**Background**

A rental firm hires out lathe-loading cells to turning shops. Each cell needs a six-axis machine tending arm on its own stand, serving three CNC lathes and a tray around it. The arms are moved every few months, restarted by new people and bumped. They work in coolant mist and steel chips.

**Goals**

- Carry 10 kg, tool included, with its centre of mass up to 120 mm ahead of the tool face and 80 mm off the face's axis.
- Reach 1,435 mm from the swivel axis to the wrist centre, at the lathes' spindle height of 1,000 mm.
- Swing through at least 300°.
- Axis speeds, from base to tool face: 180, 160, 190, 380, 380 and 520°/s.
- Return to a taught place within ±0.1 mm.
- Bring a blank and take away the finished part in one visit to the chuck. Blanks are steel tube, 82 mm in diameter, 88 mm long and 2 kg. Finished parts measure at least 80 mm across.
- Let nothing sink or drop when power or air fails.
- Survive a run past the end of the swing at full speed. Whatever that damages is replaced on site, with the arm on its stand.

**Constraints**

- 300 arms a year.
- Floor area of the stand: within 550 x 550 mm.
- Mass with stand and tool: at most 270 kg.
- Protection: IP54.
- Supply from the firm's own control cabinet: 200 V class drives, 3.5 kW in all, and air at 6 bar.
- Tool face to ISO 9409-1-40-4-M6.
- The arm lifts off its stand with one hoist.
- Every axis can be set back to zero with simple hand tools.

# The design

## What full stretch asks of six axes

The shoulder stands at spindle height, 560 mm of pedestal plus 440 mm of arm, so the longest reach lies where the chucks are. Stretched, the links give 150 + 615 + √(640² + 200²) = 1,435 mm.

The load's centre lies √(220² + 80²) = 234 mm from the bend axis at worst. With estimated link masses, the shoulder then holds about 520 N m.

| Axis | Needs, N m | Rated / peak, N m | Reduction | Motor speed, rpm |
|---|---|---|---|---|
| J1 swivel | 890 to start (85 kg m² × 3.14 rad/s / 0.3 s) | 440 / 1,225 | 115 | 3,460 |
| J2 shoulder | 520 held; 1,310 starting in 0.3 s | 600 / 1,500 | 121 | 3,230 |
| J3 elbow | about 170 held | 240 / 612 | 126 | 3,990 |
| J4 roll | 98 N × 0.234 m = 23 | 55 / 160 | 61.8 | 3,910 |
| J5 bend | 23, and about 1 for the wrist | 27 / 69 | 60 | 3,800 |
| J6 flange | 98 N × 0.08 m = 8 | 13 / 40 | 61.2 | 5,300 |

## Choices that shape the arm

| Question | Taken | Alternative | Why it loses |
|---|---|---|---|
| Lines past the swivel | Up a tube of 42 mm bore in a hollow reducer | A loop outside, at 150 mm radius | 340° of swing drags 0.89 m of it round the base |
| Shoulder drive | 2 kW, no balancer | 1.5 kW | 4.8 N m × 121 × 0.85 efficiency = 494 N m, under the 520 held |
| Tool lines | Through a forked forearm and hollow wrist | Outside the wrist | Each turn of J6 winds 0.35 m round the 110 mm nose |
| Elbow and forearm | Aluminium | Iron, 2.6 times as dense | The shoulder's 80 N m in hand is 8 kg at 1 m |
| Tool | Two grippers at 90° | One gripper | It must put the finished part down first: a second visit |

## Swivel, shoulder and the bowed arm

J1's motor stands beside the axis and drives a 78-tooth gear from a 22-tooth pinion, which leaves the middle free. The first three axes use cycloidal reducers, whose main bearings also carry the links.

The lower arm sits on one side of shoulder and elbow and bows outward, which leaves room for the harness. Its middle is about 106 x 86 mm with a 6 mm wall. Even the shoulder's whole 1,310 N m would stress that section by about 25 MPa, so stiffness governs there.

J1's hard stop is a 20 mm steel pin, in the open outside the base. The swivel's dog meets it about 1.5° past either end. The pin takes the 420 J of a run-in by bending: at about 1,000 N m in its root, 48 mm below the dog, that needs 0.42 rad. One screw from below holds it, so a bent pin is driven out, with J1 turned clear of it, while the arm stays on its stand.

## A wrist that lines can pass

J4 is a hollow strain-wave unit beside its motor, with a 34:42 gear pair between. Nine lines pass its 28 mm sleeve. J5's motor lies across the fork's root, and a 9 mm belt runs down one tine over 312 mm. Three 6 mm dowels carry J5's torque into the wrist. A 185 N m bump shears each by 185 / (3 × 0.0195) / 28.3 = 112 MPa.

J6's motor lies beside the hollow axis. Its reducer, shaft, belt and motor all stand on one bearing plate. With flange and sleeve out, seven screws release the lot.

## Holding wet steel

Each gripper closes with 600 N and has a spring that keeps the part if air fails. Its serrated jaws close from 89 to 79 mm, so an 80 mm part leaves 0.5 mm of stroke a jaw. At an assumed friction of 0.25 they hold 150 N along the part, which weighs 19 N and pulls about 75 N in the fastest move. Two switches on each gripper tell open from part held.

## What each piece is made of

At 300 a year, patterns and cores pay where dies would not. Castings get draft, and 3 mm of stock on most machined faces.

| Pieces | Material | Process |
|---|---|---|
| Pedestal | Mild steel S235 | Laser-cut plate and sawn tube, welded; top milled afterwards |
| Base, swivel, lower arm | Ductile iron | Sand cast, milled; large seats ground |
| Elbow housing and cover, fork and its covers, wrist body | Aluminium A356 | Sand cast, milled |
| Connector panel, J5 motor plate, tube cap, gland bracket | Mild steel S235 | Laser-cut; tapped or bent as needed |
| Base cover, cable guard | Steel DC01 | Laser-cut; guard bent |
| Gears | 16MnCr5 | Hobbed, case hardened, bores or pilots ground |
| J4 and J6 sleeves | Stainless 420 | Turned, hardened, ground for lip seals |
| Stop pin, J6 shaft, tool flange | 42CrMo4 | Turned; shaft ground |
| J1 cable tube, stub shaft | C45 | Turned |
| J4 motor plate, bearing plate, J6 mount, tool block | 6061-T6 | Milled |
| Tool adapter; valve shelf | 6061-T6 | Turned; laser-cut |
| Jaws | C45 | Milled, gripping face hardened |
| Gaskets; battery board | NBR; FR4 | Laser-cut; etched and populated |

Motors with brakes and absolute encoders, reducers, bearings, seals, belts, grippers, valves and connectors are bought.

## Fifteen lines that must twist

Fifteen lines run unbroken from the panel up the J1 tube. A slack turn under the deck leaves at least 0.9 m free, so 170° of swing twists them by 190° a metre. Eleven go on in a 34 mm conduit, clipped once on the lower arm to part the shoulder's loop from the elbow's. The tool's four air tubes and switch lead make two wide turns in the fork's window and are held by a cord grip in the tool adapter.

## Building, moving and mending

The pedestal is welded and painted first. Base, J1 reducer and swivel are joined from below, the harness is laid in, and the unit goes on the pedestal. Shoulder, lower arm, elbow, fork and wrist follow in turn. Each stretch of harness is laid before its covers close.

For a move, three M10 eye bolts in the base take one hoist's legs, with the arm folded. They come out before J1 turns. A 4 mm blade in paired slots sets J1 to J4 and J6 to zero, and a 4 mm pin sets J5, with the cable-side cover off.

## Check against the brief

- **10 kg at the stated offset:** met on rated torque, with link masses still to be weighed; J5 has the least in hand, 24 of 27 N m.
- **Reach and spindle height:** met, 1,435 mm at 1,000 mm.
- **Swing:** met, 340°.
- **Speeds:** to be tested. At full speed all six motors run above their rated 3,000 rpm (power / torque), J6's at 5,300, so those of J1 and J2 are ordered for 4,000 rpm and the others for 6,000.
- **±0.1 mm:** to be tested.
- **Exchange in one visit:** met; tool and two parts weigh under 9 kg.
- **No sinking or dropping:** to be tested; every motor has a brake, every gripper a spring. The valves must be piped so that they shut the jaws when power fails.
- **Run past the swing's end:** to be tested; by calculation the pin takes the arm's 420 J, but a motor that still drives adds to that. At its peak it pushes with 3 × 4.8 N m × 115 × 0.85 = 1,410 N m, which puts 1,410 × 48 / 175 = 387 N m on the root of the pin. That must then bend by 420 / (1,000 − 387) = 0.69 rad, not 0.42, so the drive must trip as soon as J1 is held up.
- **Floor area:** met, 480 x 480 mm at the floor; higher up, the connectors stand out about 140 mm beyond it on one side.
- **Mass:** met at an estimated 229 kg; the first arm is to be weighed.
- **IP54:** to be tested.
- **Supply:** 200 V and 6 bar met; 3.5 kW missed when the shoulder starts in 0.3 s at full stretch, which takes 1,310 N m × 2.79 rad/s / (0.85 × 0.9) = 4.8 kW, with an efficiency of 0.9 assumed for motor and drive. The motors' ratings add up to 5.0 kW, so they can't all run at rated power at once. So the controller slows the starts and keeps all six together within 3.5 kW. The shoulder alone then needs 0.6 s: (520 + 85 × 2.79 / 0.6) N m × 2.79 rad/s / (0.85 × 0.9) = 3.3 kW, which leaves 0.2 kW for brakes and electronics. That is to be tested, with what it adds to the cycle.
- **Tool face:** met, with a 50 mm spigot, a 25 mm recess, and four M6 and a 6 mm pin on a 40 mm circle.
- **Zero setting:** met, with a 4 mm blade, a 4 mm pin and a hexagon key for the cover.
- **Hoist:** to be tested with the arm folded, since its balance rests on estimated masses.
- **300 a year:** the processes suit it.

One weak spot we don't accept, and count as a need missed: only J1 has a hard stop; the controller and brakes limit the other axes. Should those fail, shoulder or elbow could crush someone. Before release both must get hard stops, which only end an overrun; within their range, a fence whose gate cuts the drives must keep people out.

A copy of J1's pin won't stop the shoulder, whose motor, at three times its rated torque, can push with 3 × 6.4 N m × 121 × 0.85 = 1,975 N m. The 1,500 in the table is what the reducer bears. At full speed the stop must also take ½ × 85 kg m² × (2.79 rad/s)² = 331 J. Just outside the hub, 110 mm from the axis, the motor's push alone is 1,975 / 0.11 = 18 kN. Struck 48 mm above its seat, the pin yields at 1,000 / 0.048 = 21 kN. The 3 kN left would need 331 / 3,000 = 0.11 m to take that energy, further than the pin can bend. Still to be worked out are the elbow's energy, and for each joint a buffer that fits there and stays clear of the conduit. The fence's line round lathes and tray has to be settled with the rental firm. The model still lacks these two stops and the fence.

Weak spots we accept:

- From about +20° of bend, the wrist's motor housing meets the tool lines. Its rounded, flanged tail guides them, but their sleeves will wear; an endurance run must show how soon to renew them.
- Unbroken lines mean fewer plugs, but a damaged one must be threaded again from the panel.

design.py (build123d, millimetres) builds the pieces and their assembly, and ends with product, the parts list, where each made piece names the folder of its shop programs. Its other words: bodies: what moves as one, the first standing still; joins: how the copies of a body hold; joints: a tree, each at 0 in the pose drawn; stops: copies that meet at the end of a range; couples: gears, screws, belts and cables; cables: drawn only; order: each copy with the way it comes from, and how far; show: about six seconds of the product at work; stands: false if it is held, hung or bolted down; mounted: what a wall, door or bench holds; yearly: how many are made in a year; spec: the ratings, loads, sizes and flows of such a product; drives: what moves each axis; tools: tool points with their payload; unit: two parts of one bought reducer or screw; tolerances: datums, sizes and fits that matter, by piece. Part 1 of 5:

FILE: design.py
"""Six-axis hollow-wrist arm for CNC lathe tending, 10 kg at 1435 mm, on its pedestal, with a turret of two three-jaw grippers."""

import math
from bisect import bisect
from functools import cache
from itertools import accumulate
from typing import NamedTuple

from build123d import *


AX, AY, AZ = Plane.YZ, Plane.ZX, Plane.XY  # ways along x, y and z; places across them are (y, z), (z, x) and (x, y)
CENTRE = [(0, 0)]


def polar(radius, angle):
    return radius * math.cos(math.radians(angle)), radius * math.sin(math.radians(angle))


def ring(d, count, first=0, about=(0, 0)):
    """Places on a bolt circle."""
    return [(about[0] + u, about[1] + v) for u, v in (polar(d / 2, first + k * 360 / count) for k in range(count))]


def radial(angle):
    """The way out from the z axis at an angle; places across it are (z, sideways)."""
    return Plane((0, 0, 0), (0, 0, 1), (*polar(1, angle), 0))


def grid(us, vs):
    return [(u, v) for u in us for v in vs]


def shifted(places, by):
    return [(u + by[0], v + by[1]) for u, v in places]


def corners(width, height, about=(0, 0)):
    """The four corners of a rectangle, anticlockwise."""
    return [(about[0] + u * width / 2, about[1] + v * height / 2) for u, v in ((1, -1), (1, 1), (-1, 1), (-1, -1))]


def discs(places, radius):
    return [(u, v, radius) for u, v in places]


class Holes(NamedTuple):
    """A pattern of holes along a way, from the level of their mouth to that of their end."""
    way: Plane
    at: list
    mouth: float
    end: float
    d: float
    kind: str = "drill"  # drill, ream, tap: through; blind ream, blind tap; bore: flat floor; seat: an H7 bore with a lead-in; groove: a ring of that outer size; slot: from one place to the other
    pitch: float = 0  # of a fine thread
    ramp: float = 0  # length of a seat's 30 degree lead-in for an O-ring


class Servo(NamedTuple):
    """A housed AC servomotor with brake and encoder; its shaft points along +z from the flange face."""
    watts: int
    torque: float
    side: float
    pilot: float
    spigot: float  # the pilot's length
    circle: float
    screw: int
    flange: float
    shaft: float
    reach: float
    end_screw: int
    stator: float
    brake: float
    encoder: float
    plug: float
    grams: int

    @property
    def shoulder(self):
        return self.spigot + 2


class Cycloid(NamedTuple):
    """A two-stage cycloidal reducer; +z runs from its output face to its input side."""
    size: str
    ratio: float
    outer: float
    pilot: float
    carrier: float
    bore: float
    long: float
    flange: tuple
    case_bolts: list
    case_screw: int
    out_bolts: list
    out_screw: int
    case_end: float
    grams: int

    @property
    def ring_bore(self):
        return round(self.pilot - 2 * CASE_GROOVE[0])


class Gear(NamedTuple):
    module: float
    teeth: int
    tip: float
    shift: float = 0
    backlash: float = 0.06


class Lead(NamedTuple):
    """One line of the harness: its diameter, its place across the bundle, and where it starts on the panel."""
    d: float
    place: tuple
    start: tuple


def spur(module, teeth):
    return Gear(module, teeth, module * (teeth + 2))


def sprocket(pitch, teeth):
    """A pulley for a toothed belt: its tips lie under the belt's cords."""
    return Gear(pitch / math.pi, teeth, round(pitch * teeth / math.pi - 0.24 * pitch, 1), -0.4, 0)


def zx(places):
    """Places (x, z) as they are given along y."""
    return [(z, x, *rest) for x, z, *rest in places]


# ---------------------------------------------------------------- standard sizes

PITCH = {3: 0.5, 4: 0.7, 5: 0.8, 6: 1.0, 8: 1.25, 10: 1.5, 16: 2.0}  # ISO metric coarse
CLEAR = {3: 3.4, 4: 4.5, 5: 5.5, 6: 6.6, 8: 9, 10: 11, 16: 18}  # ISO 273 medium
CAP = {3: (5.5, 2.5), 4: (7, 3), 5: (8.5, 4), 6: (10, 5), 8: (13, 6), 10: (16, 8)}  # ISO 4762 head and key
KEY = {8: (3, 1.4), 14: (5, 2.3), 19: (6, 2.8), 22: (6, 2.8)}  # DIN 6885 width, and depth in the hub
END_WASHER = {3: (12, 1), 5: (20, 1.5), 6: (30, 4)}
LEAD_IN, RUN_OUT, REAM_STOCK, DRILL_POINT = 0.5, 3, 0.1, math.tan(math.radians(20))
PLAY, TIGHT, STOCK, DRAFT = 0.04, 0.06, 3, 1.5
BEARING_GRIP, JOURNAL_GRIP, FLOAT = 0.02, 0.01, 0.4  # of an N7 seat and of a k5 journal on their bearing; end room of a ring that doesn't locate
PILOT_PLAY, PRESS = 0.03, 0.05  # of a motor's or reducer's pilot in its seat; of a pin or sleeve that is pressed in
GASKET_SHEET, GASKET = 1.5, 1.2  # free, and squeezed by a fifth
CORD, THIN_CORD = 2.5, 1.5
GROOVE = {CORD: (2, 3.4), THIN_CORD: (1.2, 2)}  # depth and width of an O-ring's recess: squeezed by a fifth, three quarters full
RING_GROOVE, RING_LAND = 2.4, 2  # width of a groove for the thin cord, and from the pilot to that ring
CASE_CORD, CASE_GROOVE, CASE_RING_AT, CASE_RAMP = 2, (1.5, 2.7), 4, 1.2  # a reducer's case seals on its pilot, so far from its flange, which bears all over; the cord is squeezed by a quarter
SMALL_RING, LARGE_RING = 50, 110  # bores of the O-rings under the reducers' output faces and the cable tube
BIG_BEARING, J6_BEARING = (60, 78, 10), (35, 47, 7)  # 6812 and 6807
J1_SEAL, J4_SEAL, J6_SEAL, J6_INNER_SEAL = (48, 62, 8), (32, 42, 7), (28, 38, 7), (28, 35, 4)  # DIN 3760; the last is a thin G ring
SEAL_TAPER, BUSH_FLANGE = (0.8, 3), 3  # radial and axial lead-in of a tube that goes through a lip; the rim of a bell-mouth bush
MARK_WIDE, MARK_DEEP = 4, 3  # at an axis's zero a 4 mm blade goes into the slots of both its links
CLIP_WIDE, CLIP_THICK = 12, 2

# ---------------------------------------------------------------- axes and pose

PEDESTAL, SHOULDER_UP, SHOULDER_OUT, ARM, ELBOW_UP, FOREARM, FLANGE_OUT = 560, 440, 150, 615, 200, 640, 100
POSE = {"J1": -136, "J2": -22, "J3": -14, "J4": -80, "J5": -18, "J6": 9}
ROLL = POSE["J4"] + 180  # at J4's zero the J6 motor lies above the wrist, so that it swings away from the tool lines when the tool points down
RANGE = {"J1": (-170, 170), "J2": (-90, 150), "J3": (-85, 150), "J4": (-170, 170), "J5": (-135, 135), "J6": (-360, 360)}
SPEED = {"J1": 180, "J2": 160, "J3": 190, "J4": 380, "J5": 380, "J6": 520}
PAYLOAD = 10


def zero_mark(way, ends, face, into):
    return Holes(way, ends, face - into, face + into * MARK_DEEP, MARK_WIDE, "slot")


def clip_reach(bore):
    """From the middle of a P-clip's loop to its screw."""
    return bore / 2 + CLIP_THICK + 5.5


def clip_rise(bore):
    """From the face that a P-clip is screwed to, to the middle of its loop."""
    return bore / 2 + CLIP_THICK + 0.2


def face_groove(way, at, face, into, bore):
    """The recess for an O-ring between two flat faces; the ring leans on its wall."""
    return Holes(way, [at], face, face + into * GROOVE[CORD][0], bore + 2 * CORD, "bore")


# ---------------------------------------------------------------- motors and reducers

J1_SERVO = Servo(1500, 4.8, 130, 110, 6, 145, 8, 12, 22, 55, 6, 90, 42, 33, 26, 7800)
J2_SERVO = Servo(2000, 6.4, 130, 110, 6, 145, 8, 12, 22, 55, 6, 100, 42, 33, 26, 9000)
J3_SERVO = Servo(750, 2.39, 80, 70, 3, 90, 5, 8, 19, 35, 6, 74, 34, 24, 14, 2900)
J4_SERVO = Servo(400, 1.27, 60, 50, 3, 70, 4, 6, 14, 30, 5, 70, 32, 23, 12, 1600)
J5_SERVO = Servo(200, 0.64, 60, 50, 3, 70, 4, 6, 14, 30, 5, 50, 32, 23, 12, 1200)
J6_SERVO = Servo(150, 0.48, 40, 30, 3, 46, 3, 6, 8, 25, 3, 58, 28, 19, 9, 720)
J1_CYCLOID = Cycloid("50C hollow", 32.54, 222, 190, 160, 66, 89, (51, 73), ring(206, 8, 22.5), 8, ring(130, 9), 10, 85, 14600)
J2_CYCLOID = Cycloid("60N", 121, 183, 160, 132, 36, 70, (22, 42), ring(172, 16, 11.25), 6, ring(108, 12, 15), 8, 70, 8900)
J3_CYCLOID = Cycloid("25N", 126, 133, 113, 94, 32, 62, (20, 38), ring(123, 12, 15), 5, ring(72, 9), 8, 62, 3800)
CARRIER_PROUD, CARRIER_THREAD, SPIGOT = 8, 17, 6
WAVE_RATIO = 50

# ---------------------------------------------------------------- pedestal

FLOOR_SIDE, PLATE, FLOOR_CORNER, ANCHORS = 480, 19.05, 20, corners(400, 400)
COLUMN_D, COLUMN_WALL = 168, 7
GUSSET_OUT, GUSSET_UP, GUSSET_THICK, GUSSET_NOSE, GUSSET_SNIP = 116, 295, 9.53, 10, 15
TOP_THICK, VENT, TOP_BOSS = 18, 60, 140
FOOT_SIDE, FOOT_THICK, FOOT_CORNER = 300, 18, 20
FOOT_BOLTS, FOOT_DOWELS, DOWEL_D = corners(260, 260), grid((-135, 135), (95,)), 12
TOP_OUTLINE = discs(corners(FOOT_SIDE - 30, FOOT_SIDE - 30), FOOT_CORNER)
TOP_TAPS = Holes(AZ, FOOT_BOLTS, TOP_THICK, 0, 16, "tap")
TOP_DOWELS = Holes(AZ, FOOT_DOWELS, TOP_THICK, 0, DOWEL_D, "ream")

# ---------------------------------------------------------------- base

BASE_HIGH, TOWER_R, BASE_WALL = 155, 151, 8
BOX_WIDE, BOX_FRONT, BOX_BACK, BOX_EDGE, NECK_WIDE, BOX_RIM = 330, -153, -286, 8, 210, 17
DECK_UNDER, DECK_TOP, DECK_WEB, DECK_R = 65, 85, (70, 80), 90
TUBE_BORE, TUBE_MOUTH, TUBE_FLANGE, TUBE_TOP, TUBE_BOLTS = 42, 3, (80, 6), 229, ring(68, 4, 45)
PANEL_SIZE, PANEL_THICK, PANEL_MIDDLE = (334, 140), 4.76, (FOOT_THICK + BASE_HIGH) / 2
PANEL_BOLTS = grid((-153, -35, 35, 153), (-59, 59))
FOOT_HOLES = Holes(AZ, FOOT_BOLTS, FOOT_THICK + 1, 0, CLEAR[16])
FOOT_FACES = Holes(AZ, FOOT_BOLTS, FOOT_THICK + 1, FOOT_THICK - 1, 33, "bore")
FOOT_REAMED = Holes(AZ, FOOT_DOWELS, 0, FOOT_THICK + 1, DOWEL_D, "ream")
# Three M10 threads take DIN 580 eye bolts, which come out once the arm stands: one in an ear beyond the stop, two in the box's roof.
# Folded to J1 = -55 and J2 = J3 = -85, the arm hangs level on three 2.5 m legs that pass 20 mm clear of it
LIFTING_EAR, LIFTING_BOSS, EYE_COLLAR = (18, 36), (13, 30), 25
LIFTING_TAPS = Holes(AZ, [(0, 255)], LIFTING_EAR[1], FOOT_THICK, 10, "tap"), Holes(AZ, grid((-140, 140), (-258,)), BASE_HIGH, BASE_HIGH - 19, 10, "blind tap")
LIFTING_FACES = [Holes(AZ, taps.at, taps.mouth + 1, taps.mouth - 1, EYE_COLLAR, "bore") for taps in LIFTING_TAPS]
WELL_DRAINS = [Holes(radial(angle), [(DECK_WEB[1] + 6, 0)], TOWER_R, TOWER_R - 23, 11) for angle in (0, 60, 120, 180)]  # the well round the J1 reducer empties 12 under its seal
BASE_MARK = zero_mark(AZ, [(0, -139), (0, -208)], BASE_HIGH, -1)
DECK_FACE = Holes(AZ, CENTRE, DECK_UNDER - STOCK - 1, DECK_UNDER, 152, "bore")
DECK_SEAT = Holes(AZ, CENTRE, DECK_TOP + SPIGOT, DECK_TOP, J1_CYCLOID.carrier, "seat")
DECK_GROOVE, TUBE_GROOVE = face_groove(AZ, (0, 0), DECK_TOP, -1, LARGE_RING), face_groove(AZ, (0, 0), DECK_UNDER, 1, SMALL_RING)
DECK_HOLES = Holes(AZ, J1_CYCLOID.out_bolts, DECK_UNDER, DECK_TOP, CLEAR[10])
TUBE_SEAT = Holes(AZ, CENTRE, TUBE_GROOVE.end, DECK_TOP, J1_SEAL[0], "seat")
TUBE_TAPS = Holes(AZ, TUBE_BOLTS, DECK_UNDER, DECK_UNDER + 11, 4, "blind tap")
# The harness lies in a slack turn under the deck, on a cover. Its clip is in the box, behind the panel: 0.9 to 1.1 m of each line is free up to the tube's cap, and J1 twists it 190 degrees a metre at most
LOOP_R, LOOP_LEVEL, NECK_LEVEL, NECK_WAY = 100, 26.5, 48.5, -68
BASE_COVER_D, BASE_COVER_THICK, BASE_COVER_BOSS, BASE_COVER_BOLTS = 278, 1.52, (8, 24), ring(262, 3, 30)
BASE_COVER_TAPS = Holes(AZ, BASE_COVER_BOLTS, BASE_COVER_BOSS[0], BASE_COVER_BOSS[0] + 9, 4, "blind tap")
CLIP_AT, CLIP_BORE, CLIP_BOSS = (NECK_LEVEL, -5), 35, -175
CLIP_TAP = Holes(AY, shifted([CLIP_AT], (clip_reach(CLIP_BORE), 0)), CLIP_BOSS, CLIP_BOSS + 10, 5, "blind tap")
CLIP_FACE = CLIP_TAP._replace(mouth=CLIP_BOSS - STOCK - 1, end=CLIP_BOSS, d=16, kind="bore")
OUTLET = Holes(AZ, [(-49, 0)], DECK_UNDER, DECK_GROOVE.end, 10, "tap", 1)  # J1's old grease leaves under the reducer, by a hose to the panel
# J1's stop: a dog on the swivel meets a tough pin 1.5 degrees past each end. The pin yields at 1000 N m, so takes the 420 J of a run-in at full speed by bending 25 degrees; its 21 kN press the seat with 120 MPa.
# It stands in the open, across the base from the connector box. Its screw, from below, holds it and drives a bent one out
STOP_OUT, STOP_D, STOP_PLAY, STOP_LONG, STOP_BOSS, STOP_PAST = 175, 20, 0.1, 140, (26, 32), 1.5
STOP_SEAT = Holes(AZ, [(0, STOP_OUT)], 110, 40, STOP_D, "bore")
STOP_HOLE = Holes(AZ, STOP_SEAT.at, STOP_SEAT.mouth, FOOT_THICK, CLEAR[8])
PANEL_TAPS = Holes(AY, zx([(x, PANEL_MIDDLE + z) for x, z in PANEL_BOLTS]), BOX_BACK, BOX_BACK + 9, 4, "blind tap")
# On the panel, x to the right and y up. Hooded connectors of size 10B:
HOODS, HOOD_SIZE, HOOD_WINDOW, HOOD_BOLTS, HOOD_GLAND = [(-126, 4), (-62, 4)], (43, 93), (35, 66), corners(32, 83), -22
AIR_PORT, AIR_THREAD = (88, 43), 12
SOCKETS, SOCKET_THREAD = [(42, -32), (114, 14)], 16
EARTH, GREASE_PORT = (-8, 12), (24, -4)
HOOD_CABLES, HOOD_KEYS = (19, 16), [(-12, 26), (12, 26)]  # power on the left, signals on the right; a coding pin keeps each hood off the other socket
BOARD_AT, BOARD_SIZE, BOARD_THICK, BOARD_BOLTS, SPACER = (102, -27), (70, 40), 1.6, corners(62, 32), 12
BOARD_PLUGS = [(-25, 0), (6, 9)]
BATTERY_AT, HOLDER_THREAD, CAP_THREAD, HOLDER_LONG, CELL = (44, 34), 20, 17, 54, (14.5, 50.5)  # the cell is changed from outside, under its screw cap
BOARD_POSTS = [(BOARD_AT[0] + x, BOARD_AT[1] + y) for x, y in BOARD_BOLTS]
PANEL_M4 = Holes(AZ, [(u + x, v + y) for u, v in HOODS for x, y in HOOD_BOLTS], PANEL_THICK, 0, 4, "tap")
PANEL_M3 = Holes(AZ, BOARD_POSTS, PANEL_THICK, 0, 3, "tap")
PANEL_HOLES = Holes(AZ, PANEL_BOLTS, PANEL_THICK, 0, CLEAR[4])
PANEL_HOLDER = Holes(AZ, [BATTERY_AT], PANEL_THICK, 0, HOLDER_THREAD, "tap", 1)
PANEL_EARTH = Holes(AZ, [EARTH], PANEL_THICK, 0, 6, "tap")
PANEL_SCREEN = Holes(AZ, [(3, 47)], PANEL_THICK, 0, 4, "tap")  # a screw to earth a cable's screen
PANEL_AIR = Holes(AZ, [AIR_PORT, GREASE_PORT], PANEL_THICK, 0, AIR_THREAD, "tap", 1)
PANEL_SOCKETS = Holes(AZ, SOCKETS, PANEL_THICK, 0, SOCKET_THREAD, "tap", 1)

# ---------------------------------------------------------------- harness: each line runs unbroken from the panel to its motor or valve, the switches' to a plug in the elbow

def contact(hood, u, v):
    return HOODS[hood][0] + u, HOODS[hood][1] + v


ARM_LEADS = {"air": Lead(8, (-1, -7.5), AIR_PORT), "valves": Lead(4, (8.5, 4), (SOCKETS[0][0], SOCKETS[0][1] - 2.5)), "switches": Lead(4, (-4, 8.5), (SOCKETS[0][0], SOCKETS[0][1] + 2.5)),
             "J3 power": Lead(7, (2.5, 7.5), contact(0, -8, -5)), "J4 power": Lead(6, (-3.5, 1), contact(0, -8, 4)), "J5 power": Lead(5, (3.5, -0.5), contact(0, 6, 2)), "J6 power": Lead(5, (6.5, -6), contact(0, 6, 10)),
             "J3 encoder": Lead(4, (-9.5, 0), contact(1, -6, 2)), "J4 encoder": Lead(4, (9.5, -1), contact(1, 6, 2)), "J5 encoder": Lead(4, (-8, -5), contact(1, -6, 10)), "J6 encoder": Lead(4, (-8, 5), contact(1, -6, -6))}
ARM_BUNDLE = (-5, -5)  # where those lie in the tube of J1
LEADS = {**{name: line._replace(place=shifted([line.place], ARM_BUNDLE)[0]) for name, line in ARM_LEADS.items()},
         "J1 power": Lead(11, (0.5, 12), contact(0, -8, -24)), "J2 power": Lead(12, (10.5, 4.5), contact(0, 7, -16)), "J1 encoder": Lead(6, (-9, 11.5), contact(1, -6, -22)), "J2 encoder": Lead(6, (10.5, -9.5), contact(1, 6, 10))}
CLIPPED = {"J3 power": (-4.2, 0), "J5 power": (1.8, 0.3), "J6 power": (-1, 5.1), "J3 encoder": (4.8, -3), "J5 encoder": (3.5, 4.5), "J6 encoder": (1.6, -5.4), "switches": (-2.4, -5.2)}  # across the clip on the J4 plate
TINE_LEADS = {"J5 power": (2.1, 2.1), "J5 encoder": (-2.4, 2.4), "J6 power": (-2.1, -2.1), "J6 encoder": (2.4, -2.4)}  # across the clip in the tine
STUB_LEADS = {"J6 power": (3, 0), "J6 encoder": (-3, 0)}  # across the stub of J5
TOOL_LINES = ring(12, 4, 45) + CENTRE  # four tubes and the switch lead, across the cord grip in the tool adapter
PLUG_D, PLUG_LONG, PLUG_THREAD = 10, 30, (8, 6)  # M8 x 1 connectors to IEC 61076-2-104; they pass through J4, J6 and the tool block
TUBE_SQUEEZE, GLAND_SQUEEZE, STUB_SQUEEZE, TOOL_SQUEEZE = 0.7, 0.6, 1.2, 1  # each rubber insert is larger than its hole by an eighth of its wall

# ---------------------------------------------------------------- swivel

UPRIGHT = Plane((0, 0, 0), (0, 0, 1), (0, 1, 0))
SWIVEL_UNDER = DECK_TOP + J1_CYCLOID.flange[1]
SWIVEL_ROWS = [(SWIVEL_UNDER - STOCK, -155, 155, -155, 155, 2, 0), (200, -155, 158, -154, 154, 2, 0), (228, -147, 176, -146, 150, 2.1, 0), (265, -125, 203, -128, 140, 2.5, 0),
               (320, -90, 236, -117, 122, 3.2, 0), (375, -50, 251, -113, 100, 3.8, 0), (440, -10, 246, -110, 80, 4, 0), (500, 20, 222, -102, 70, 4, 0)]
SWIVEL_WALL, SWIVEL_DECK, CHAMBER_TOP, CHAMBER_R, CASE_RING_R = 8, 224, 212, 87, 114
RIM_SIDE = zx([(-300, 600, 54), (-300, 282, 54), (-100, 290, 60), (100, 560, 60)])[::-1]  # the cup's rim falls to the rear
RIM_FRONT = [(0, 520, 40), (150, 300, 60), (300, 300, 60), (300, 560, 40), (0, 600, 40)]  # and to the motor's side
J2_AT, DRUM_R, DRUM_FACE, J2_OUT, J2_MOTOR = (SHOULDER_UP, SHOULDER_OUT), 103, -116, -125, -30
J1_PINION, J1_WHEEL = spur(2, 22), spur(2, 78)
J1_APART, J1_ANGLE, J1_MOTOR, J1_PAD, J1_WELL, J1_WELL_FLOOR = J1_PINION.module * (J1_PINION.teeth + J1_WHEEL.teeth) / 2, 135, 242, 140, 31, 174
J1_AT = polar(J1_APART, J1_ANGLE)
J1_TEETH, J1_SLEEVE, J1_SLEEVE_TOP, J1_WHEEL_BORE, J1_WHEEL_BOLTS, J1_BEARING_AT = (186, 202), 92, 184, 52, ring(79, 6), 206
J1_HUB, J1_BOSS_R, J1_BOSS_TOP = 34, 47, 230
LUG_ANGLE, LUG_WIDE, LUG_OUT, LUG_LEVELS = -135, 106, 208, (206, 226)
LUG_WAY = radial(LUG_ANGLE + 90)  # places across it are (z, radius)
GUARD_SPAN, GUARD_LEVELS, GUARD_THICK, GUARD_BEND, GUARD_GAP = (161, 280), (164, 252), 1.9, 2, 1
GUARD_BOLTS, GUARD_NOTCH = grid((sum(LUG_LEVELS) / 2,), (171, 194)), (28, 20)  # the stop pin passes through the notch
DOG_HALF = round(STOP_OUT * math.sin(math.radians(180 - RANGE["J1"][1] - STOP_PAST)) - STOP_D / 2)  # J1's stop dog, behind the swivel
DOG_OUTLINE = zx([(-181, SWIVEL_UNDER + 5, 5 + STOCK), (-150, SWIVEL_UNDER + 2, 2 + STOCK), (-150, 200, 5), (-181, 184, 8)])[::-1]
DOG_RIB = (18, 40)
BRACKET_AT, BRACKET_BOLTS, RIB_AT = (-142, -135), grid((33,), (-13, 13)), (112, 122)
CAP_R, CAP_EAR, CAP_THICK, CAP_HOLE, CAP_BOLTS = 34, 6, 4.76, 40, ring(79, 2, J1_ANGLE - 90)  # the cap over the cable tube
CAP_OUTLINE = [circle for place in CAP_BOLTS for circle in ((*place, CAP_EAR), (0, 0, CAP_R))]
DRAINS = Holes(AZ, [polar(130, a) for a in (25, 75, 191, 200)], SWIVEL_DECK, CHAMBER_TOP, 8)


def servo_bolts(servo, about=(0, 0), turn=0):
    return ring(servo.circle, 4, 45 + turn, about)


def motor_seat(way, servo, at, face, into, turn=0, thread=15, through=None):
    """The O-ring's place, pilot bore and tapped holes under a motor. Round a short pilot the ring has a groove of its own."""
    if servo.spigot > 2 * GROOVE[CORD][0]:
        seal = Holes(way, [at], face, face + into * GROOVE[CORD][0], servo.pilot + 2 * GROOVE[CORD][1], "bore")
    else:
        seal = Holes(way, [at], face, face + into * GROOVE[THIN_CORD][0], servo.pilot + 2 * (RING_LAND + THIN_CORD), "groove")
    return (seal, Holes(way, [at], seal.end if seal.kind == "bore" else face, through or face + into * servo.shoulder, servo.pilot, "seat"),
            Holes(way, servo_bolts(servo, at, turn), face, face + into * thread, servo.screw, "blind tap"))


def case_seat(way, unit, at, face, thread):
    """Pilot bore and tapped holes under a reducer's case; half a screw's diameter of wall stands between them."""
    return (Holes(way, [at], face, face + unit.case_end - unit.flange[1] + 2, unit.pilot, "seat", ramp=CASE_RAMP),
            Holes(way, shifted(unit.case_bolts, at), face, face + thread, unit.case_screw, "blind tap"))


J1_CASE = case_seat(AZ, J1_CYCLOID, (0, 0), SWIVEL_UNDER, 15)
J1_BEARING_SEAT = Holes(AZ, CENTRE, J1_BEARING_AT, J1_BEARING_AT + BIG_BEARING[2] + FLOAT, BIG_BEARING[1], "seat")  # the 6812 is tight on the centre gear and slides in here
J1_RELIEF = Holes(AZ, CENTRE, J1_BEARING_SEAT.end, J1_BEARING_SEAT.end + 2, BIG_BEARING[1] - 6, "bore")
J1_SEAL_SEAT = Holes(AZ, CENTRE, J1_BOSS_TOP, J1_BOSS_TOP - J1_SEAL[2], J1_SEAL[1], "seat")
J1_MOTOR_SEAT = motor_seat(AZ, J1_SERVO, J1_AT, J1_MOTOR, -1, J1_ANGLE)
J1_PLUGS = Holes(AZ, [polar(70, 25), polar(70, -135)], SWIVEL_DECK, CHAMBER_TOP - 1, 8, "tap")
J2_FLANGE = J2_OUT + J2_CYCLOID.flange[1]
J2_RECESS = Holes(AY, [J2_AT], DRUM_FACE, J2_FLANGE, J2_CYCLOID.outer + 4, "bore")
J2_CASE = case_seat(AY, J2_CYCLOID, J2_AT, J2_FLANGE, 17)
J2_MOTOR_SEAT = motor_seat(AY, J2_SERVO, J2_AT, J2_MOTOR, -1, through=J2_CASE[0].end)
J2_PLUGS = Holes(AY, [(SHOULDER_UP + 73, SHOULDER_OUT), (SHOULDER_UP - 73, SHOULDER_OUT)], J2_MOTOR, J2_CASE[0].end, 8, "tap")
GUARD_TAPS = [Holes(LUG_WAY, GUARD_BOLTS, side * LUG_WIDE / 2, side * (LUG_WIDE / 2 - 10), 5, "blind tap") for side in (1, -1)]
BRACKET_TAPS = Holes(AZ, shifted(BRACKET_BOLTS, BRACKET_AT), LUG_LEVELS[1], LUG_LEVELS[1] - 11, 5, "blind tap")
CAP_TAPS = Holes(AZ, CAP_BOLTS, J1_BOSS_TOP, J1_BOSS_TOP - 8.5, 4, "blind tap")
SWIVEL_MARKS = zero_mark(AZ, [(-192, 0), (-143, 0)], SWIVEL_UNDER, 1), zero_mark(AY, shifted([(0, 91), (0, DRUM_R + 4)], J2_AT), DRUM_FACE, 1)
GLAND_THREAD, GLAND_PITCH, GLAND_BORE, GLAND_LONG, CONDUIT = 32, 1.5, 26, 24, 34
BRACKET_THICK, BRACKET_BEND, BRACKET_WIDE, BRACKET_FOOT, BRACKET_LEG, BRACKET_GLAND = 4.76, 5, 50, 44, 72, 46
GLAND_TURN = -62  # of the insert in the lower gland
BRACKET_TAP = Holes(AX, [(0, BRACKET_GLAND)], BRACKET_THICK, 0, GLAND_THREAD, "tap", GLAND_PITCH)

# ---------------------------------------------------------------- lower arm

J3_OUT = -106
ARM_FACES = (J2_OUT + SPIGOT, J3_OUT + SPIGOT)
ARM_ROWS = [(-103, -180, -116, -103, 103, 5, 0), (5, -182, -116, -103, 103, 5, 0), (60, -186, -121, -90, 90, 5, 0), (115, -200, -130, -72, 72, 4.5, 0), (190, -228, -145, -60, 60, 4.5, 0), (290, -242, -153, -53, 53, 4.5, 0),
            (390, -235, -148, -52, 52, 4.5, 0), (475, -212, -127, -56, 56, 4.5, 0), (550, -178, -107, -68, 68, 4.5, 0), (610, -162, -103, -77, 77, 5, 0), (ARM + 77, -160, -103, -77, 77, 5, 0)]
ARM_WALL, ARM_ROOM, ARM_BOSSES, ARM_WEB = 6, (94, 545), (90, 66), 16
ARM_REST = -239  # the crest of the bow is cast flat, to lie on while the seats are milled
SCOOPS = [(0, 87, 150, 36, -158), (ARM, 62, 485, 34, -150)]  # at each hub: its place and radius, the place and radius of the arch, the floor of the harness way
ARM_SEATS = [Holes(AY, [(0, x)], face, face - SPIGOT, unit.carrier, "seat") for x, face, unit in zip((0, ARM), ARM_FACES, (J2_CYCLOID, J3_CYCLOID))]
ARM_GROOVES = [face_groove(AY, seat.at[0], seat.end, -1, SMALL_RING) for seat in ARM_SEATS]
ARM_HOLES = [Holes(AY, shifted(unit.out_bolts, (0, x)), out - ARM_WEB, out, CLEAR[8]) for x, out, unit in zip((0, ARM), (J2_OUT, J3_OUT), (J2_CYCLOID, J3_CYCLOID))]
ARM_SPOTS = [Holes(AY, h.at, h.mouth - STOCK - 1, h.mouth, 15, "bore") for h in ARM_HOLES]
ARM_WELL = (36, 6)  # diameter and depth of the grease well behind each reducer
ARM_PLUGS = [Holes(AY, [(0, x)], out - ARM_WEB - STOCK, out - ARM_WELL[1], 8, "tap") for x, out in zip((0, ARM), (J2_OUT, J3_OUT))]
ARM_MARKS = [zero_mark(AY, ends, face, -1) for ends, face in zip(([(-106, 0), (-78, 0)], [(54, ARM), (80, ARM)]), ARM_FACES)]
CONDUIT_CLIP, CONDUIT_LEVEL = 160, -188  # one clip parts the conduit's loop at J2 from that at J3
CONDUIT_BOSS = CONDUIT_LEVEL + clip_rise(CONDUIT)
CONDUIT_TAP = Holes(AY, [(clip_reach(CONDUIT), CONDUIT_CLIP)], CONDUIT_BOSS, CONDUIT_BOSS + 10, 5, "blind tap")
CONDUIT_FACE = CONDUIT_TAP._replace(mouth=CONDUIT_BOSS - STOCK - 1, end=CONDUIT_BOSS, d=16, kind="bore")

# ---------------------------------------------------------------- elbow

SIDEWAYS, ROLL_AT = Plane((0, 0, 0), (1, 0, 0), (0, 1, 0)), (0, ELBOW_UP)
BARREL_AT = Plane((0, 0, ELBOW_UP), (1, 0, 0), (0, 1, 0))
HUB_R, HUB_FACE, J3_MOTOR, BARREL_BACK, BARREL_FRONT = 83, -96, -20, 152, 238
BARREL_ROWS = [(BARREL_BACK - STOCK, -92, 92, -92, 108, 3, 0), (190, -93, 93, -93, 104, 2.8, 0), (BARREL_FRONT + STOCK, -90, 90, -91, 91, 2.3, 0)]
NECK_ROWS = [(30, -72, 66, -86, -27, 5, -45), (75, -84, 58, -83, -20, 4, -45), (130, -100, 26, -76, 0, 4, -45), (170, -135, -8, -70, 20, 4, -45), (205, -150, -60, -62, 26, 4, -45), (230, -165, -114, -52, 20, 4, -45)]
NECK_POCKET, NECK_FLOOR = zx([(104, 0, 14), (106, 60, 14), (182, 86, 12), (154, 32, 14)]), -58
J3_FLANGE = J3_OUT + J3_CYCLOID.flange[1]
J3_RECESS = Holes(AY, CENTRE, HUB_FACE, J3_FLANGE, J3_CYCLOID.outer + 4, "bore")
J3_CASE = case_seat(AY, J3_CYCLOID, (0, 0), J3_FLANGE, 14)
J3_MOTOR_SEAT = motor_seat(AY, J3_SERVO, (0, 0), J3_MOTOR, -1, thread=14, through=J3_CASE[0].end)
J3_PLUGS = Holes(AY, zx([(-48, 0), (0, -48)]), J3_MOTOR, J3_CASE[0].end, 8, "tap")
J4_PINION, J4_WHEEL = spur(1.5, 34), spur(1.5, 42)
J4_APART = J4_PINION.module * (J4_PINION.teeth + J4_WHEEL.teeth) / 2
J4_AT, J4_TEETH, J4_HUB, J4_WALL, J4_MOTOR, J4_ROOM_R = (J4_APART, ELBOW_UP), (160, 172), 26, (180, 190), 134, 79
J4_CHAMBER, J4_PLATE = [(*ROLL_AT, 55), (*J4_AT, 32)], [(0, 0, 69), (J4_APART, 0, 42)]
J4_FIXED, J4_OUTER, J4_PILOT, J4_SHAFT, J4_BORE, J4_FLANGE, J4_TAIL = 112, 142, 100, 50, 36, (25, 50), 18  # strain-wave unit, size 32
J4_FIXED_BOLTS, J4_OUT_BOLTS, J4_WHEEL_BOLTS = ring(94, 12, 15), ring(130, 12, 15), ring(43, 6)
J4_PLATE_BOLTS = [polar(62, a) for a in (75, 135, 180, 225, 285)] + [(J4_APART + u, v) for u, v in ((0, 40), (0, -40))]
J4_SEAT = Holes(AX, [ROLL_AT], J4_WALL[1] + 4, J4_WALL[1], J4_FIXED, "seat")
J4_HOLES = Holes(AX, shifted(J4_FIXED_BOLTS, ROLL_AT), *J4_WALL, CLEAR[5])
J4_SPOTS = Holes(AX, J4_HOLES.at, J4_WALL[0] - STOCK, J4_WALL[0], 10, "bore")
J4_PLATE_TAPS = Holes(AX, shifted(J4_PLATE_BOLTS, ROLL_AT), BARREL_BACK, BARREL_BACK + 11, 4, "blind tap")
J4_DOWELS = Holes(AX, shifted([polar(62, 105), polar(62, 255)], ROLL_AT), BARREL_BACK, BARREL_BACK + 9, 4, "blind ream")
J4_PLUGS = [Holes(AY, [(ELBOW_UP + z, sum(J4_TEETH) / 2)], y, y - math.copysign(12, y), 8, "blind tap") for y, z in ((-93, -22), (107, 14))]  # grease in and out
J4_PASSAGES = [h._replace(mouth=h.end, end=y, d=5, kind="drill") for h, y in zip(J4_PLUGS, (-46, 82))]
ELBOW_MARKS = zero_mark(AY, [(0, -HUB_R - 3), (0, -66)], HUB_FACE, 1), zero_mark(AX, shifted([(-94, 0), (-78, 0)], ROLL_AT), BARREL_FRONT, -1)
COVER_BOLTS, COVER_EAR, COVER_WALL, SCALLOP_R = corners(64, 162), 10, 4.5, 5.5
COVER_ROWS = [(-3, -86, 102, -86, 86, 3, 0), (40, -88, 104, -88, 88, 3, 0), (BARREL_BACK + STOCK, -92, 108, -92, 92, 3, 0)]
COVER_EDGE, COVER_JOINT, COVER_SEAL = 28, BARREL_BACK - GASKET, (197, 181, 66, (8, 0))
COVER_TAPS = Holes(AX, shifted(COVER_BOLTS, ROLL_AT), BARREL_BACK, BARREL_BACK + 12, 5, "blind tap")
COVER_HOLES = Holes(AX, COVER_BOLTS, COVER_JOINT, BARREL_BACK - COVER_EAR, CLEAR[5])
NOZZLE_WAY, NOZZLE_LONG, NOZZLE_R = Plane((36, -54, -50), z_dir=(0.6, -0.8, 0)), 66, (34, 28)  # it points outward and forward, past the lower arm at every angle of J3
NOZZLE_TAP = Holes(NOZZLE_WAY, CENTRE, NOZZLE_LONG, NOZZLE_LONG - 10, GLAND_THREAD, "tap", GLAND_PITCH)
GROMMET_HOLE, GROMMET_GRIP = 20, 6
NOTCH_END, NOTCH_LEVELS = 112, (85.5, 92)  # lines that stay on the housing leave by two notches, open at the joint, so that the cover slides off them
COVER_NOTCHES = [Holes(AZ, [(NOTCH_END, y), (BARREL_BACK + GROMMET_HOLE / 2, y)], side * (NOTCH_LEVELS[1] + 2), side * (NOTCH_LEVELS[0] - 2), GROMMET_HOLE, "slot") for side, y in ((1, 0), (-1, 4))]
COVER_AIR_HOLE = Holes(AX, [(-34, 24)], -4, 5, GROMMET_HOLE)
VALVE_PAD, VALVE_LEVEL, VALVE_BOLTS = (195, 0, 64, 44), ELBOW_UP + 97, grid((175, 215), (8,))
VALVE_TAPS = Holes(AZ, VALVE_BOLTS, VALVE_LEVEL, VALVE_LEVEL - 11.5, 5, "blind tap")
SHELF_SIZE, SHELF_AT, SHELF_THICK, MANIFOLD_AT, MANIFOLD_SIZE, MANIFOLD_BOLTS = (80, 100), (195, -28), 6.35, (195, -38), (74, 64, 25), corners(62, 50)
SHELF_TAPS = Holes(AZ, shifted(MANIFOLD_BOLTS, (0, MANIFOLD_AT[1] - SHELF_AT[1])), SHELF_THICK, 0, 4, "tap")
J4_PLATE_THICK = BARREL_BACK - J4_MOTOR
J4_MOTOR_SEAT = (*motor_seat(AZ, J4_SERVO, (J4_APART, 0), 0, 1, thread=11), Holes(AZ, [(J4_APART, 0)], J4_SERVO.shoulder, J4_PLATE_THICK, J4_HUB + 6, "bore"))
J4_SEAL_AT = 8  # behind it the same bore takes the bush
J4_SEAL_SEAT = (Holes(AZ, CENTRE, 0, J4_SEAL_AT + J4_SEAL[2], J4_SEAL[1], "seat"), Holes(AZ, CENTRE, J4_SEAL_AT + J4_SEAL[2], J4_PLATE_THICK, J4_SEAL[0] + 3, "bore"))
J4_PLATE_HOLES = Holes(AZ, J4_PLATE_BOLTS, 0, J4_PLATE_THICK, CLEAR[4])
J4_PLATE_DOWELS = Holes(AZ, shifted(J4_DOWELS.at, (0, -ELBOW_UP)), J4_PLATE_THICK, J4_PLATE_THICK - 9, 4, "blind ream")
PLATE_CLIP_AT, PLATE_CLIP_BORE = -50, 16
PLATE_CLIP_TAP = Holes(AZ, [(PLATE_CLIP_AT + clip_reach(PLATE_CLIP_BORE), 0)], 0, 10, 5, "blind tap")
LEAD_CLIP_AT = (-6, -40)  # holds the socket where the tool's switch lead parts from the harness
LEAD_CLIP_TAP = PLATE_CLIP_TAP._replace(at=shifted([LEAD_CLIP_AT], (0, -clip_reach(PLUG_D))))

# ---------------------------------------------------------------- fork, measured from the wrist centre

FORK_ROOT = J4_WALL[1] + J4_FLANGE[1] - FOREARM
FORK_ROWS = [(FORK_ROOT - STOCK, -91, 91, -88, 88, 2.4, 0), (-378, -101, 101, -84, 97, 4.2, 0), (-345, -104, 104, -77, 100, 6, 0), (-280, -104, 104, -68, 100, 6, 0), (-190, -104, 104, -64, 86, 6, 0),
             (-90, -104, 104, -61, 71, 6, 0), (-5, -104, 104, -59, 59, 6, 0), (57, -104, 104, -59, 59, 6, 0)]
FORK_SIDE, FORK_WALL, ROOT_WALL, TINE_FLOOR, TINE_INNER, WINDOW_R, WINDOW_END = 86, 6, 16, 70, 59, 63, -266
J5_PULLEY, J5_MOTOR_PULLEY, J5_BELT, J5_AT = sprocket(5, 36), sprocket(5, 30), (9, 1.7, 790), (46, -309)  # belt width, back and length
TINE_ROOM, TINE_RIM = zx([(-335, -22, 30), (-338, 46, 34), (-275, 46, 34), (0, 0, 44)]), 10
SIDE_PILLOW = [(0, 0), (6, 1), (11, 4.5), (14, 12)]  # rise and inset of the side covers
SIDE_BOLTS = zx([(49, 0), (0, 49), (-140, 67), (-275, 85), (-365.5, 73.5), (-360, -46.5), (-240, -55), (-120, -52), (0, -49)])
SIDE_WALL, SIDE_EAR = 4, 5
J5_OUT, J5_OUTER, J5_PILOT, J5_HUB, J5_FLANGE, J5_SHAFT, J5_SHOULDER, J5_REACH = 44, 85, 70, 50, (25, 33), 14, 35, 43.5  # strain-wave unit, size 25
J5_CASE_BOLTS, J5_OUT_BOLTS, J5_TEETH, J5_LEDGE, J5_PLATE_THICK = ring(78, 8, 22.5), ring(30, 6), (82, 94), 58, 4.76
J5_DOWELS = ring(39, 3, 30)  # they carry J5's torque: a bump of 185 N m shears each with 110 MPa and presses the web with 60
J5_SLOTS, J5_SLIDE = corners(24, 86), 3
J5_FACE = J5_OUT + J5_FLANGE[0]
J5_SPOT = Holes(AY, CENTRE, TINE_FLOOR + STOCK, J5_FACE, J5_OUTER + 1.5, "bore")
J5_SEAT = Holes(AY, CENTRE, J5_FACE, TINE_INNER - 1, J5_PILOT, "seat")
J5_TAPS = Holes(AY, J5_CASE_BOLTS, J5_FACE, TINE_INNER - 1, 4, "tap")
J5_PLATE_TAPS = Holes(AY, shifted(J5_SLOTS, J5_AT), J5_LEDGE, J5_LEDGE - 10, 4, "tap")
STUB_BEARING_AT, STUB_BOSS_R, STUB_SPIGOT, STUB_BORE, STUB_BOLTS = -73, 47, 42, 24, ring(50, 6)
STUB_SPOT = Holes(AY, CENTRE, -TINE_FLOOR - STOCK, STUB_BEARING_AT + 1, J5_OUTER + 1.5, "bore")
STUB_SEAT = Holes(AY, CENTRE, STUB_BEARING_AT + 1, STUB_BEARING_AT + BIG_BEARING[2], BIG_BEARING[1] - BEARING_GRIP, "seat")
STUB_RELIEF = Holes(AY, CENTRE, STUB_SEAT.end, 1 - TINE_INNER, BIG_BEARING[1] - 6, "bore")
SIDE_TAPS = [Holes(AY, SIDE_BOLTS, side * FORK_SIDE, side * (FORK_SIDE - 8), 4, "blind tap") for side in (1, -1)]
ROOT_SEAT = Holes(AX, CENTRE, FORK_ROOT, FORK_ROOT + 4.5, J4_PILOT, "seat")
ROOT_SLEEVE_SEAT = Holes(AX, CENTRE, ROOT_SEAT.end, FORK_ROOT + ROOT_WALL + 1, J4_SEAL[0], "seat")
ROOT_TAPS = Holes(AX, J4_OUT_BOLTS, FORK_ROOT, FORK_ROOT + 11.5, 5, "blind tap")
ROOT_MARK = zero_mark(AX, [(76, 0), (FORK_SIDE + 3, 0)], FORK_ROOT, 1)
J5_MARK = Holes(AY, [polar(50, 45)], -FORK_SIDE, 1 - TINE_INNER, 4, "ream")  # at J5's zero a 4 mm pin goes through here into the wrist
TINE_CLIP_AT, TINE_CLIP_BORE, TINE_BOSS, SLACK_R = (-30, -110), 11, -77, 30  # J4's twist ends at this clip; from it the J6 leads make a slack turn round the stub
TINE_TAP = Holes(AY, shifted([TINE_CLIP_AT], (clip_reach(TINE_CLIP_BORE), 0)), TINE_BOSS, TINE_BOSS + 9.5, 5, "blind tap")
TINE_FACE = TINE_TAP._replace(mouth=TINE_BOSS - STOCK - 1, end=TINE_BOSS, d=16, kind="bore")
LINE_HOLE, LINE_FACE, LINE_GRIP = 25, WINDOW_END + 2.5, 9.2  # for the tool lines' grommet
COIL_AXIS, COIL_SIZE, COIL_START, COIL_PITCH, COIL_SLEEVE = -17, (35, 48), -229, 56, 10  # two wide turns of the sleeved tool lines hold 580 mm; at J5 = +135 they need 420

# ---------------------------------------------------------------- wrist

CHEEK, CHEEK_R, NOSE_R, WRIST_FRONT, WRIST_BACK, NOSE_PLATE = 56, 48, 55, 46, -56, 18
# The hump's tail is a flanged half-round. From J5 = +20 on it takes up the sleeved tool lines as a sheave does, and keeps them from the tines
TAIL_AT, TAIL_R, TAIL_WALL, TAIL_FLANGE_R, TAIL_FLANGES = (-48, -76), 29, 6.5, 38, (22, 26)
HUMP_ROWS = [(TAIL_AT[1] - TAIL_R, 19, 77, -39, 39, 5, 0), (-45, 18, 78, -40, 40, 5, 0), (0, 10, 86, -41, 41, 5, 0), (WRIST_FRONT + STOCK, 4, 88, -41, 41, 5, 0)]  # round the J6 motor
HUMP_ROOM, WRIST_ROOM_R, WRIST_WEB, SERVICE_R = discs(corners(52, 32, (0, -48)), 7), 34, 9, 28
J6_PULLEY, J6_MOTOR_PULLEY, J6_BELT, J6_AT = sprocket(3, 48), sprocket(3, 40), (6, 1.2, 228), (0, -48)
J6_TEETH, J6_MOTOR, J6_SHAFT_BORE, J6_CAM_SEAT, J6_CAM = (33, 44), 15, 29, 34, (10, 18)

J6_SET_SCREWS = [Holes(radial(angle), [(sum(J6_TEETH) / 2, 0)], J6_PULLEY.tip / 2, J6_CAM_SEAT / 2 - 0.5, 3, "tap") for angle in (0, 90)]
J6_OUTER, J6_PILOT, J6_RING, J6_LONG, J6_SPLINE = 110, 70, 16, 22, (62, 82)  # strain-wave unit, size 25
J6_CASE_BOLTS, J6_OUT_BOLTS = ring(101, 12), ring(72, 8, 22.5)
# Five of the reducer's screws go on through the bearing plate into the wrist. With them and the lobe's two out, all of J6 comes away on that plate, its belt and motor open.
J6_LONG_BOLTS = [J6_CASE_BOLTS[k] for k in (11, 1, 3, 5, 7)]
J6_SHORT_BOLTS = [place for place in J6_CASE_BOLTS if place not in J6_LONG_BOLTS]
J6_FACE = WRIST_FRONT + NOSE_PLATE
NOSE_OUTLINE = [(0, 0, NOSE_R), (-19, -66, 22), (19, -66, 22)]
NOSE_BOLTS, NOSE_DOWELS = grid((-15, 15), (-81,)), [polar(42, 40), polar(42, 140)]
POSTS, POST_R, MOUNT_THICK = grid((-25.5, 25.5), (-63,)), 4.5, 4
CHEEK_RECESS = Holes(AY, CENTRE, CHEEK, J5_OUT + 3.5, J5_PILOT + 4, "bore")
CHEEK_SEAT = Holes(AY, CENTRE, CHEEK_RECESS.end, J5_OUT, J5_HUB, "seat")
CHEEK_HOLES = Holes(AY, J5_OUT_BOLTS, J5_OUT, J5_OUT - WRIST_WEB, CLEAR[5])
CHEEK_DOWELS = Holes(AY, J5_DOWELS, J5_OUT, J5_OUT - WRIST_WEB - STOCK, 6, "ream")
CHEEK_SPOT = Holes(AY, CENTRE, J5_OUT - WRIST_WEB - STOCK, J5_OUT - WRIST_WEB, STUB_SPIGOT - 0.5, "bore")
STUB_SOCKET = Holes(AY, CENTRE, -CHEEK, -CHEEK + 15, STUB_SPIGOT, "seat")
STUB_TAPS = Holes(AY, STUB_BOLTS, -CHEEK, -CHEEK + 8, 4, "blind tap")
J6_SEAL_AT, J6_SEAL_BOSS = -44, (23, 4)  # its lip faces the coolant; radius and thickness of the boss that backs it
J6_GAP_AT = -47  # between the sleeve's end and the bush, which the seal's bore takes too
J6_SEAL_SEAT = Holes(AX, CENTRE, WRIST_BACK + STOCK, J6_SEAL_AT + J6_SEAL[2], J6_SEAL[1], "seat")
WRIST_MARK, WRIST_LUG = J5_MARK._replace(mouth=-CHEEK, end=8 - CHEEK, kind="blind ream"), 8
NOSE_TAPS = (Holes(AX, NOSE_BOLTS, WRIST_FRONT, WRIST_FRONT - 8.5, 4, "blind tap"), Holes(AX, J6_LONG_BOLTS, WRIST_FRONT, WRIST_FRONT - 12.5, 4, "blind tap"))
WRIST_DOWELS = Holes(AX, NOSE_DOWELS, WRIST_FRONT, WRIST_FRONT - 7, 4, "blind ream")
NOSE_SEATS = (Holes(AZ, CENTRE, NOSE_PLATE, NOSE_PLATE - 2, J6_PILOT, "seat"), Holes(AZ, CENTRE, NOSE_PLATE - 2, 2, J6_BEARING[1], "seat"), Holes(AZ, CENTRE, 2, 0, J6_BEARING[1] - 4, "bore"))
NOSE_HOLES = (Holes(AZ, NOSE_BOLTS, NOSE_PLATE, NOSE_PLATE - 5, 8, "bore"), Holes(AZ, NOSE_BOLTS, NOSE_PLATE - 5, 0, CLEAR[4]), Holes(AZ, J6_SHORT_BOLTS, NOSE_PLATE, NOSE_PLATE - 11, 4, "blind tap"),
              Holes(AZ, J6_LONG_BOLTS, NOSE_PLATE, 0, CLEAR[4]), Holes(AZ, NOSE_DOWELS, NOSE_PLATE, 0, 4, "ream"), zero_mark(AZ, [(0, -91), (0, -60)], NOSE_PLATE, -1))
POST_HOLES = Holes(AZ, POSTS, NOSE_PLATE, 0, 5.5)  # the play in them sets the belt's tension
MOUNT_HIGH = WRIST_FRONT - J6_MOTOR
MOUNT_HOLES = (Holes(AZ, [J6_AT], MOUNT_THICK, 0, J6_SERVO.pilot, "bore"), Holes(AZ, POSTS, MOUNT_HIGH, MOUNT_HIGH - 9, 4, "blind tap"))
MOUNT_TAPS = Holes(AZ, servo_bolts(J6_SERVO, J6_AT), 0, MOUNT_THICK, 3, "tap")
FLANGE_D, FLANGE_PILOT, FLANGE_BOSS, FLANGE_BORE, TOOL_BOLTS, TOOL_PIN = 84, 50, 5, 25, ring(40, 4, 45), (20, 0)  # ISO 9409-1-40-4-M6
FLANGE_THICK = FLANGE_OUT - J6_FACE - J6_LONG
FLANGE_HOLES = (Holes(AZ, J6_OUT_BOLTS, -FLANGE_BOSS, -FLANGE_BOSS - 4.5, 8, "bore"), Holes(AZ, J6_OUT_BOLTS, -FLANGE_BOSS - 4.5, -FLANGE_THICK, CLEAR[4]),
                Holes(AZ, TOOL_BOLTS, 0, -9, 6, "blind tap"), Holes(AZ, [TOOL_PIN], 0, -6, 6, "blind ream"), zero_mark(AZ, [(39, 0), (FLANGE_D / 2 + 3, 0)], -FLANGE_BOSS, -1))
SLEEVE_SEAT = 8

# ---------------------------------------------------------------- tool, measured from the flange face

ADAPTER_D, ADAPTER_BORE, ADAPTER_FLOOR, ADAPTER_LONG, BLOCK_CIRCLE = 76, 57, 9, 90, 66.5
BLOCK_BOLTS, BLOCK_PIN, GRIPPER_PIN = ring(BLOCK_CIRCLE, 4, 45), ring(BLOCK_CIRCLE, 1), [(28, 0)]  # dowels clock the block and each gripper
BLOCK_X, BLOCK_Y, BLOCK_HIGH, BLOCK_SINK, BLOCK_CORNER, BLOCK_POCKET = (-42, 62), (-44, 44), 76, 3, 6, (54, 70)
ADAPTER_BODY, ADAPTER_NECK = ADAPTER_D + 1, ADAPTER_LONG - BLOCK_SINK - 1
ADAPTER_HOLES = (Holes(AZ, TOOL_BOLTS, 0, ADAPTER_FLOOR, CLEAR[6]), Holes(AZ, [TOOL_PIN], 0, ADAPTER_FLOOR, 6, "ream"))
ADAPTER_TAPS = Holes(AZ, BLOCK_BOLTS, ADAPTER_LONG, ADAPTER_LONG - 11, 5, "blind tap")
ADAPTER_DOWEL = Holes(AZ, BLOCK_PIN, ADAPTER_LONG, ADAPTER_LONG - 7, 4, "blind ream")
GRIPPER_D, GRIPPER_LONG, GRIPPER_PILOT, GRIPPER_BOLTS, GRIPPER_SINK, STROKE = 76, 62, 40, ring(56, 3, 60), 21, 5
GRIPPER_FLAT, GRIPPER_PORTS, FITTING_HIGH, FITTING_LONG = 36, grid((26,), (-6.5, 6.5)), 17, 17
JAW_WIDE, JAW_BASE, JAW_FINGER, JAW_HIGH, JAW_INNER, JAW_BOLTS, SLIDER_PROUD = 22, 14, 10, 37, 12, grid((18, 29), (0,)), 2
BLANK_D, BLANK_BORE, BLANK_LONG = 82, 56, 88
GRIP_RESERVE = 1.5  # stroke that is left when the jaws meet the blank; they take 80 to 88 across
JAW_FACE = BLANK_D / 2 - GRIP_RESERVE
JAW_HOLES = (Holes(AZ, JAW_BOLTS, JAW_BASE, JAW_BASE - 5, 8, "bore"), Holes(AZ, JAW_BOLTS, JAW_BASE - 5, 0, CLEAR[4]))
JAW_KEY, KEY_HIGH = Holes(AZ, grid((sum(x for x, y in JAW_BOLTS) / 2,), (-14, 14)), 0, 2.5, 4, "slot"), 2  # the slider's cross key sets each jaw's radius
SERRATIONS, SERRATION_DEEP = [22 + 2 * k for k in range(7)], 0.8  # V grooves across the face: wet, their teeth hold 150 N, twice what the fastest move pulls
MOUNTS = [Plane((BLOCK_X[1], 0, BLOCK_HIGH / 2), (0, 0, -1), (1, 0, 0)), Plane((6, BLOCK_Y[0], BLOCK_HIGH / 2), (0, 0, -1), (0, -1, 0))]  # the grippers' faces on the block
BLOCK_REAR = (Holes(AZ, CENTRE, 0, BLOCK_SINK, ADAPTER_D, "seat"), Holes(AZ, CENTRE, BLOCK_SINK, BLOCK_POCKET[1], BLOCK_POCKET[0], "bore"), Holes(AZ, BLOCK_BOLTS, BLOCK_SINK, BLOCK_HIGH / 2, CLEAR[5]),
              Holes(AZ, BLOCK_PIN, BLOCK_SINK, BLOCK_SINK + 8, 4, "blind ream"))
BLOCK_FRONT = (Holes(AZ, BLOCK_BOLTS, BLOCK_HIGH, BLOCK_HIGH - 12, 10, "bore"), Holes(AZ, BLOCK_BOLTS, BLOCK_HIGH - 12, BLOCK_HIGH / 2, CLEAR[5]))
BLOCK_SPARES = Holes(AZ, grid((-16, 16), (0,)), BLOCK_HIGH, BLOCK_POCKET[1], 6, "tap")  # for a blow-off nozzle
SPLITTER_AT, SPLITTER_SIZE, SPLITTER_BOLTS, SPLITTER_INPUTS = (62, 36), (14, 44, 12), grid((0,), (-18, 18)), (10.5, 3.5, -3.5, -10.5)  # the box that joins the four switches to the tool's lead
SPLITTER_TAPS = Holes(AY, shifted(SPLITTER_BOLTS, SPLITTER_AT), BLOCK_Y[1], BLOCK_Y[1] - 9.5, 3, "blind tap")
BLOCK_MOUNTS = [(Holes(way, CENTRE, 0, -3, GRIPPER_PILOT, "seat"), Holes(way, GRIPPER_BOLTS, 0, -10.5, 5, "blind tap"), Holes(way, GRIPPER_PIN, 0, -7, 4, "blind ream")) for way in MOUNTS]
BLOCK_HOLLOWS = [Holes(way, CENTRE, -3, -deep, d, "bore") for way, (d, deep) in zip(MOUNTS, ((36, 44), (26, 26)))]  # they lighten the block under each gripper
BLOCK_EXITS = (Holes(AY, [(BLOCK_HIGH / 2, 0)], BLOCK_Y[1], 22, 16), Holes(AX, [(0, BLOCK_HIGH / 2)], BLOCK_X[0], -22, 20))  # for the tool lines; the larger lets the switch lead's plug through


# ---------------------------------------------------------------- modelling helpers

def level(way, height):
    return way.offset(height)


def spot(way, place, height):
    return way.from_local_coords((*place, height))


def tangents(circles):
    """For each side of the hull round anticlockwise circles (u, v, r): the angle of its outward normal."""
    return [math.atan2(b[1] - a[1], b[0] - a[0]) - math.acos((a[2] - b[2]) / math.dist(a[:2], b[:2])) for a, b in zip(circles, circles[1:] + circles[:1])]


def hull(circles, grow=0.0):
    """The face that a taut band round the circles encloses."""
    if len(circles) == 1:
        return Face(Wire.make_circle(circles[0][2] + grow, Plane((*circles[0][:2], 0))))
    on = lambda c, a: (c[0] + (c[2] + grow) * math.cos(a), c[1] + (c[2] + grow) * math.sin(a))
    sides, edges = tangents(circles), []
    for k, c in enumerate(circles):
        come, go = sides[k - 1], sides[k]
        edges.append(Edge.make_three_point_arc(on(c, come), on(c, come + (go - come) % math.tau / 2), on(c, go)))
        edges.append(Edge.make_line(on(c, go), on(circles[(k + 1) % len(circles)], go)))
    return Face(Wire(edges))


def prism(way, circles, start, end, draft=0.0, edge=0.0):
    """The hull of the circles from one level to another; with draft it narrows toward the end, where edge rounds it."""
    foot, along = level(way, start) * hull(circles), way.z_dir * (end - start)
    foot = foot if foot.normal_at().dot(along) > 0 else -foot
    solid = Solid.extrude_taper(foot, along, draft) if draft else Solid.extrude(foot, along)
    return solid.fillet(edge, solid.faces().sort_by(Axis((0, 0, 0), along))[-1].edges()) if edge else solid


def pad(way, circles, start, end, draft=0.0, edge=0.0, mode=Mode.ADD):
    return add(prism(way, circles, start, end, draft, edge), mode=mode)


def rounded_box(width, height, radius, about=(0, 0)):
    """The circles whose hull is a rectangle with round corners."""
    return discs(corners(width - 2 * radius, height - 2 * radius, about), radius)


def slab(xs, ys, zs, mode=Mode.ADD):
    """A block between the given coordinates."""
    with Locations((min(xs), min(ys), min(zs))):
        return Box(*(abs(b - a) for a, b in (xs, ys, zs)), align=Align.MIN, mode=mode)


def spun(profile, way=AZ, at=(0, 0)):
    """The solid of a profile (radius, level) turned about a way; a third number rounds that corner."""
    points = [spot(way, (at[0] + p[0], at[1]), p[1]) for p in profile]
    outline = Face(Wire.make_polygon(points))
    for point, p in zip(points, profile):
        if len(p) > 2:
            outline = outline.fillet_2d(p[2], [min(outline.vertices(), key=lambda v: (Vector(v) - point).length)])
    return Solid.revolve(outline, 360, Axis(spot(way, at, 0), way.z_dir))
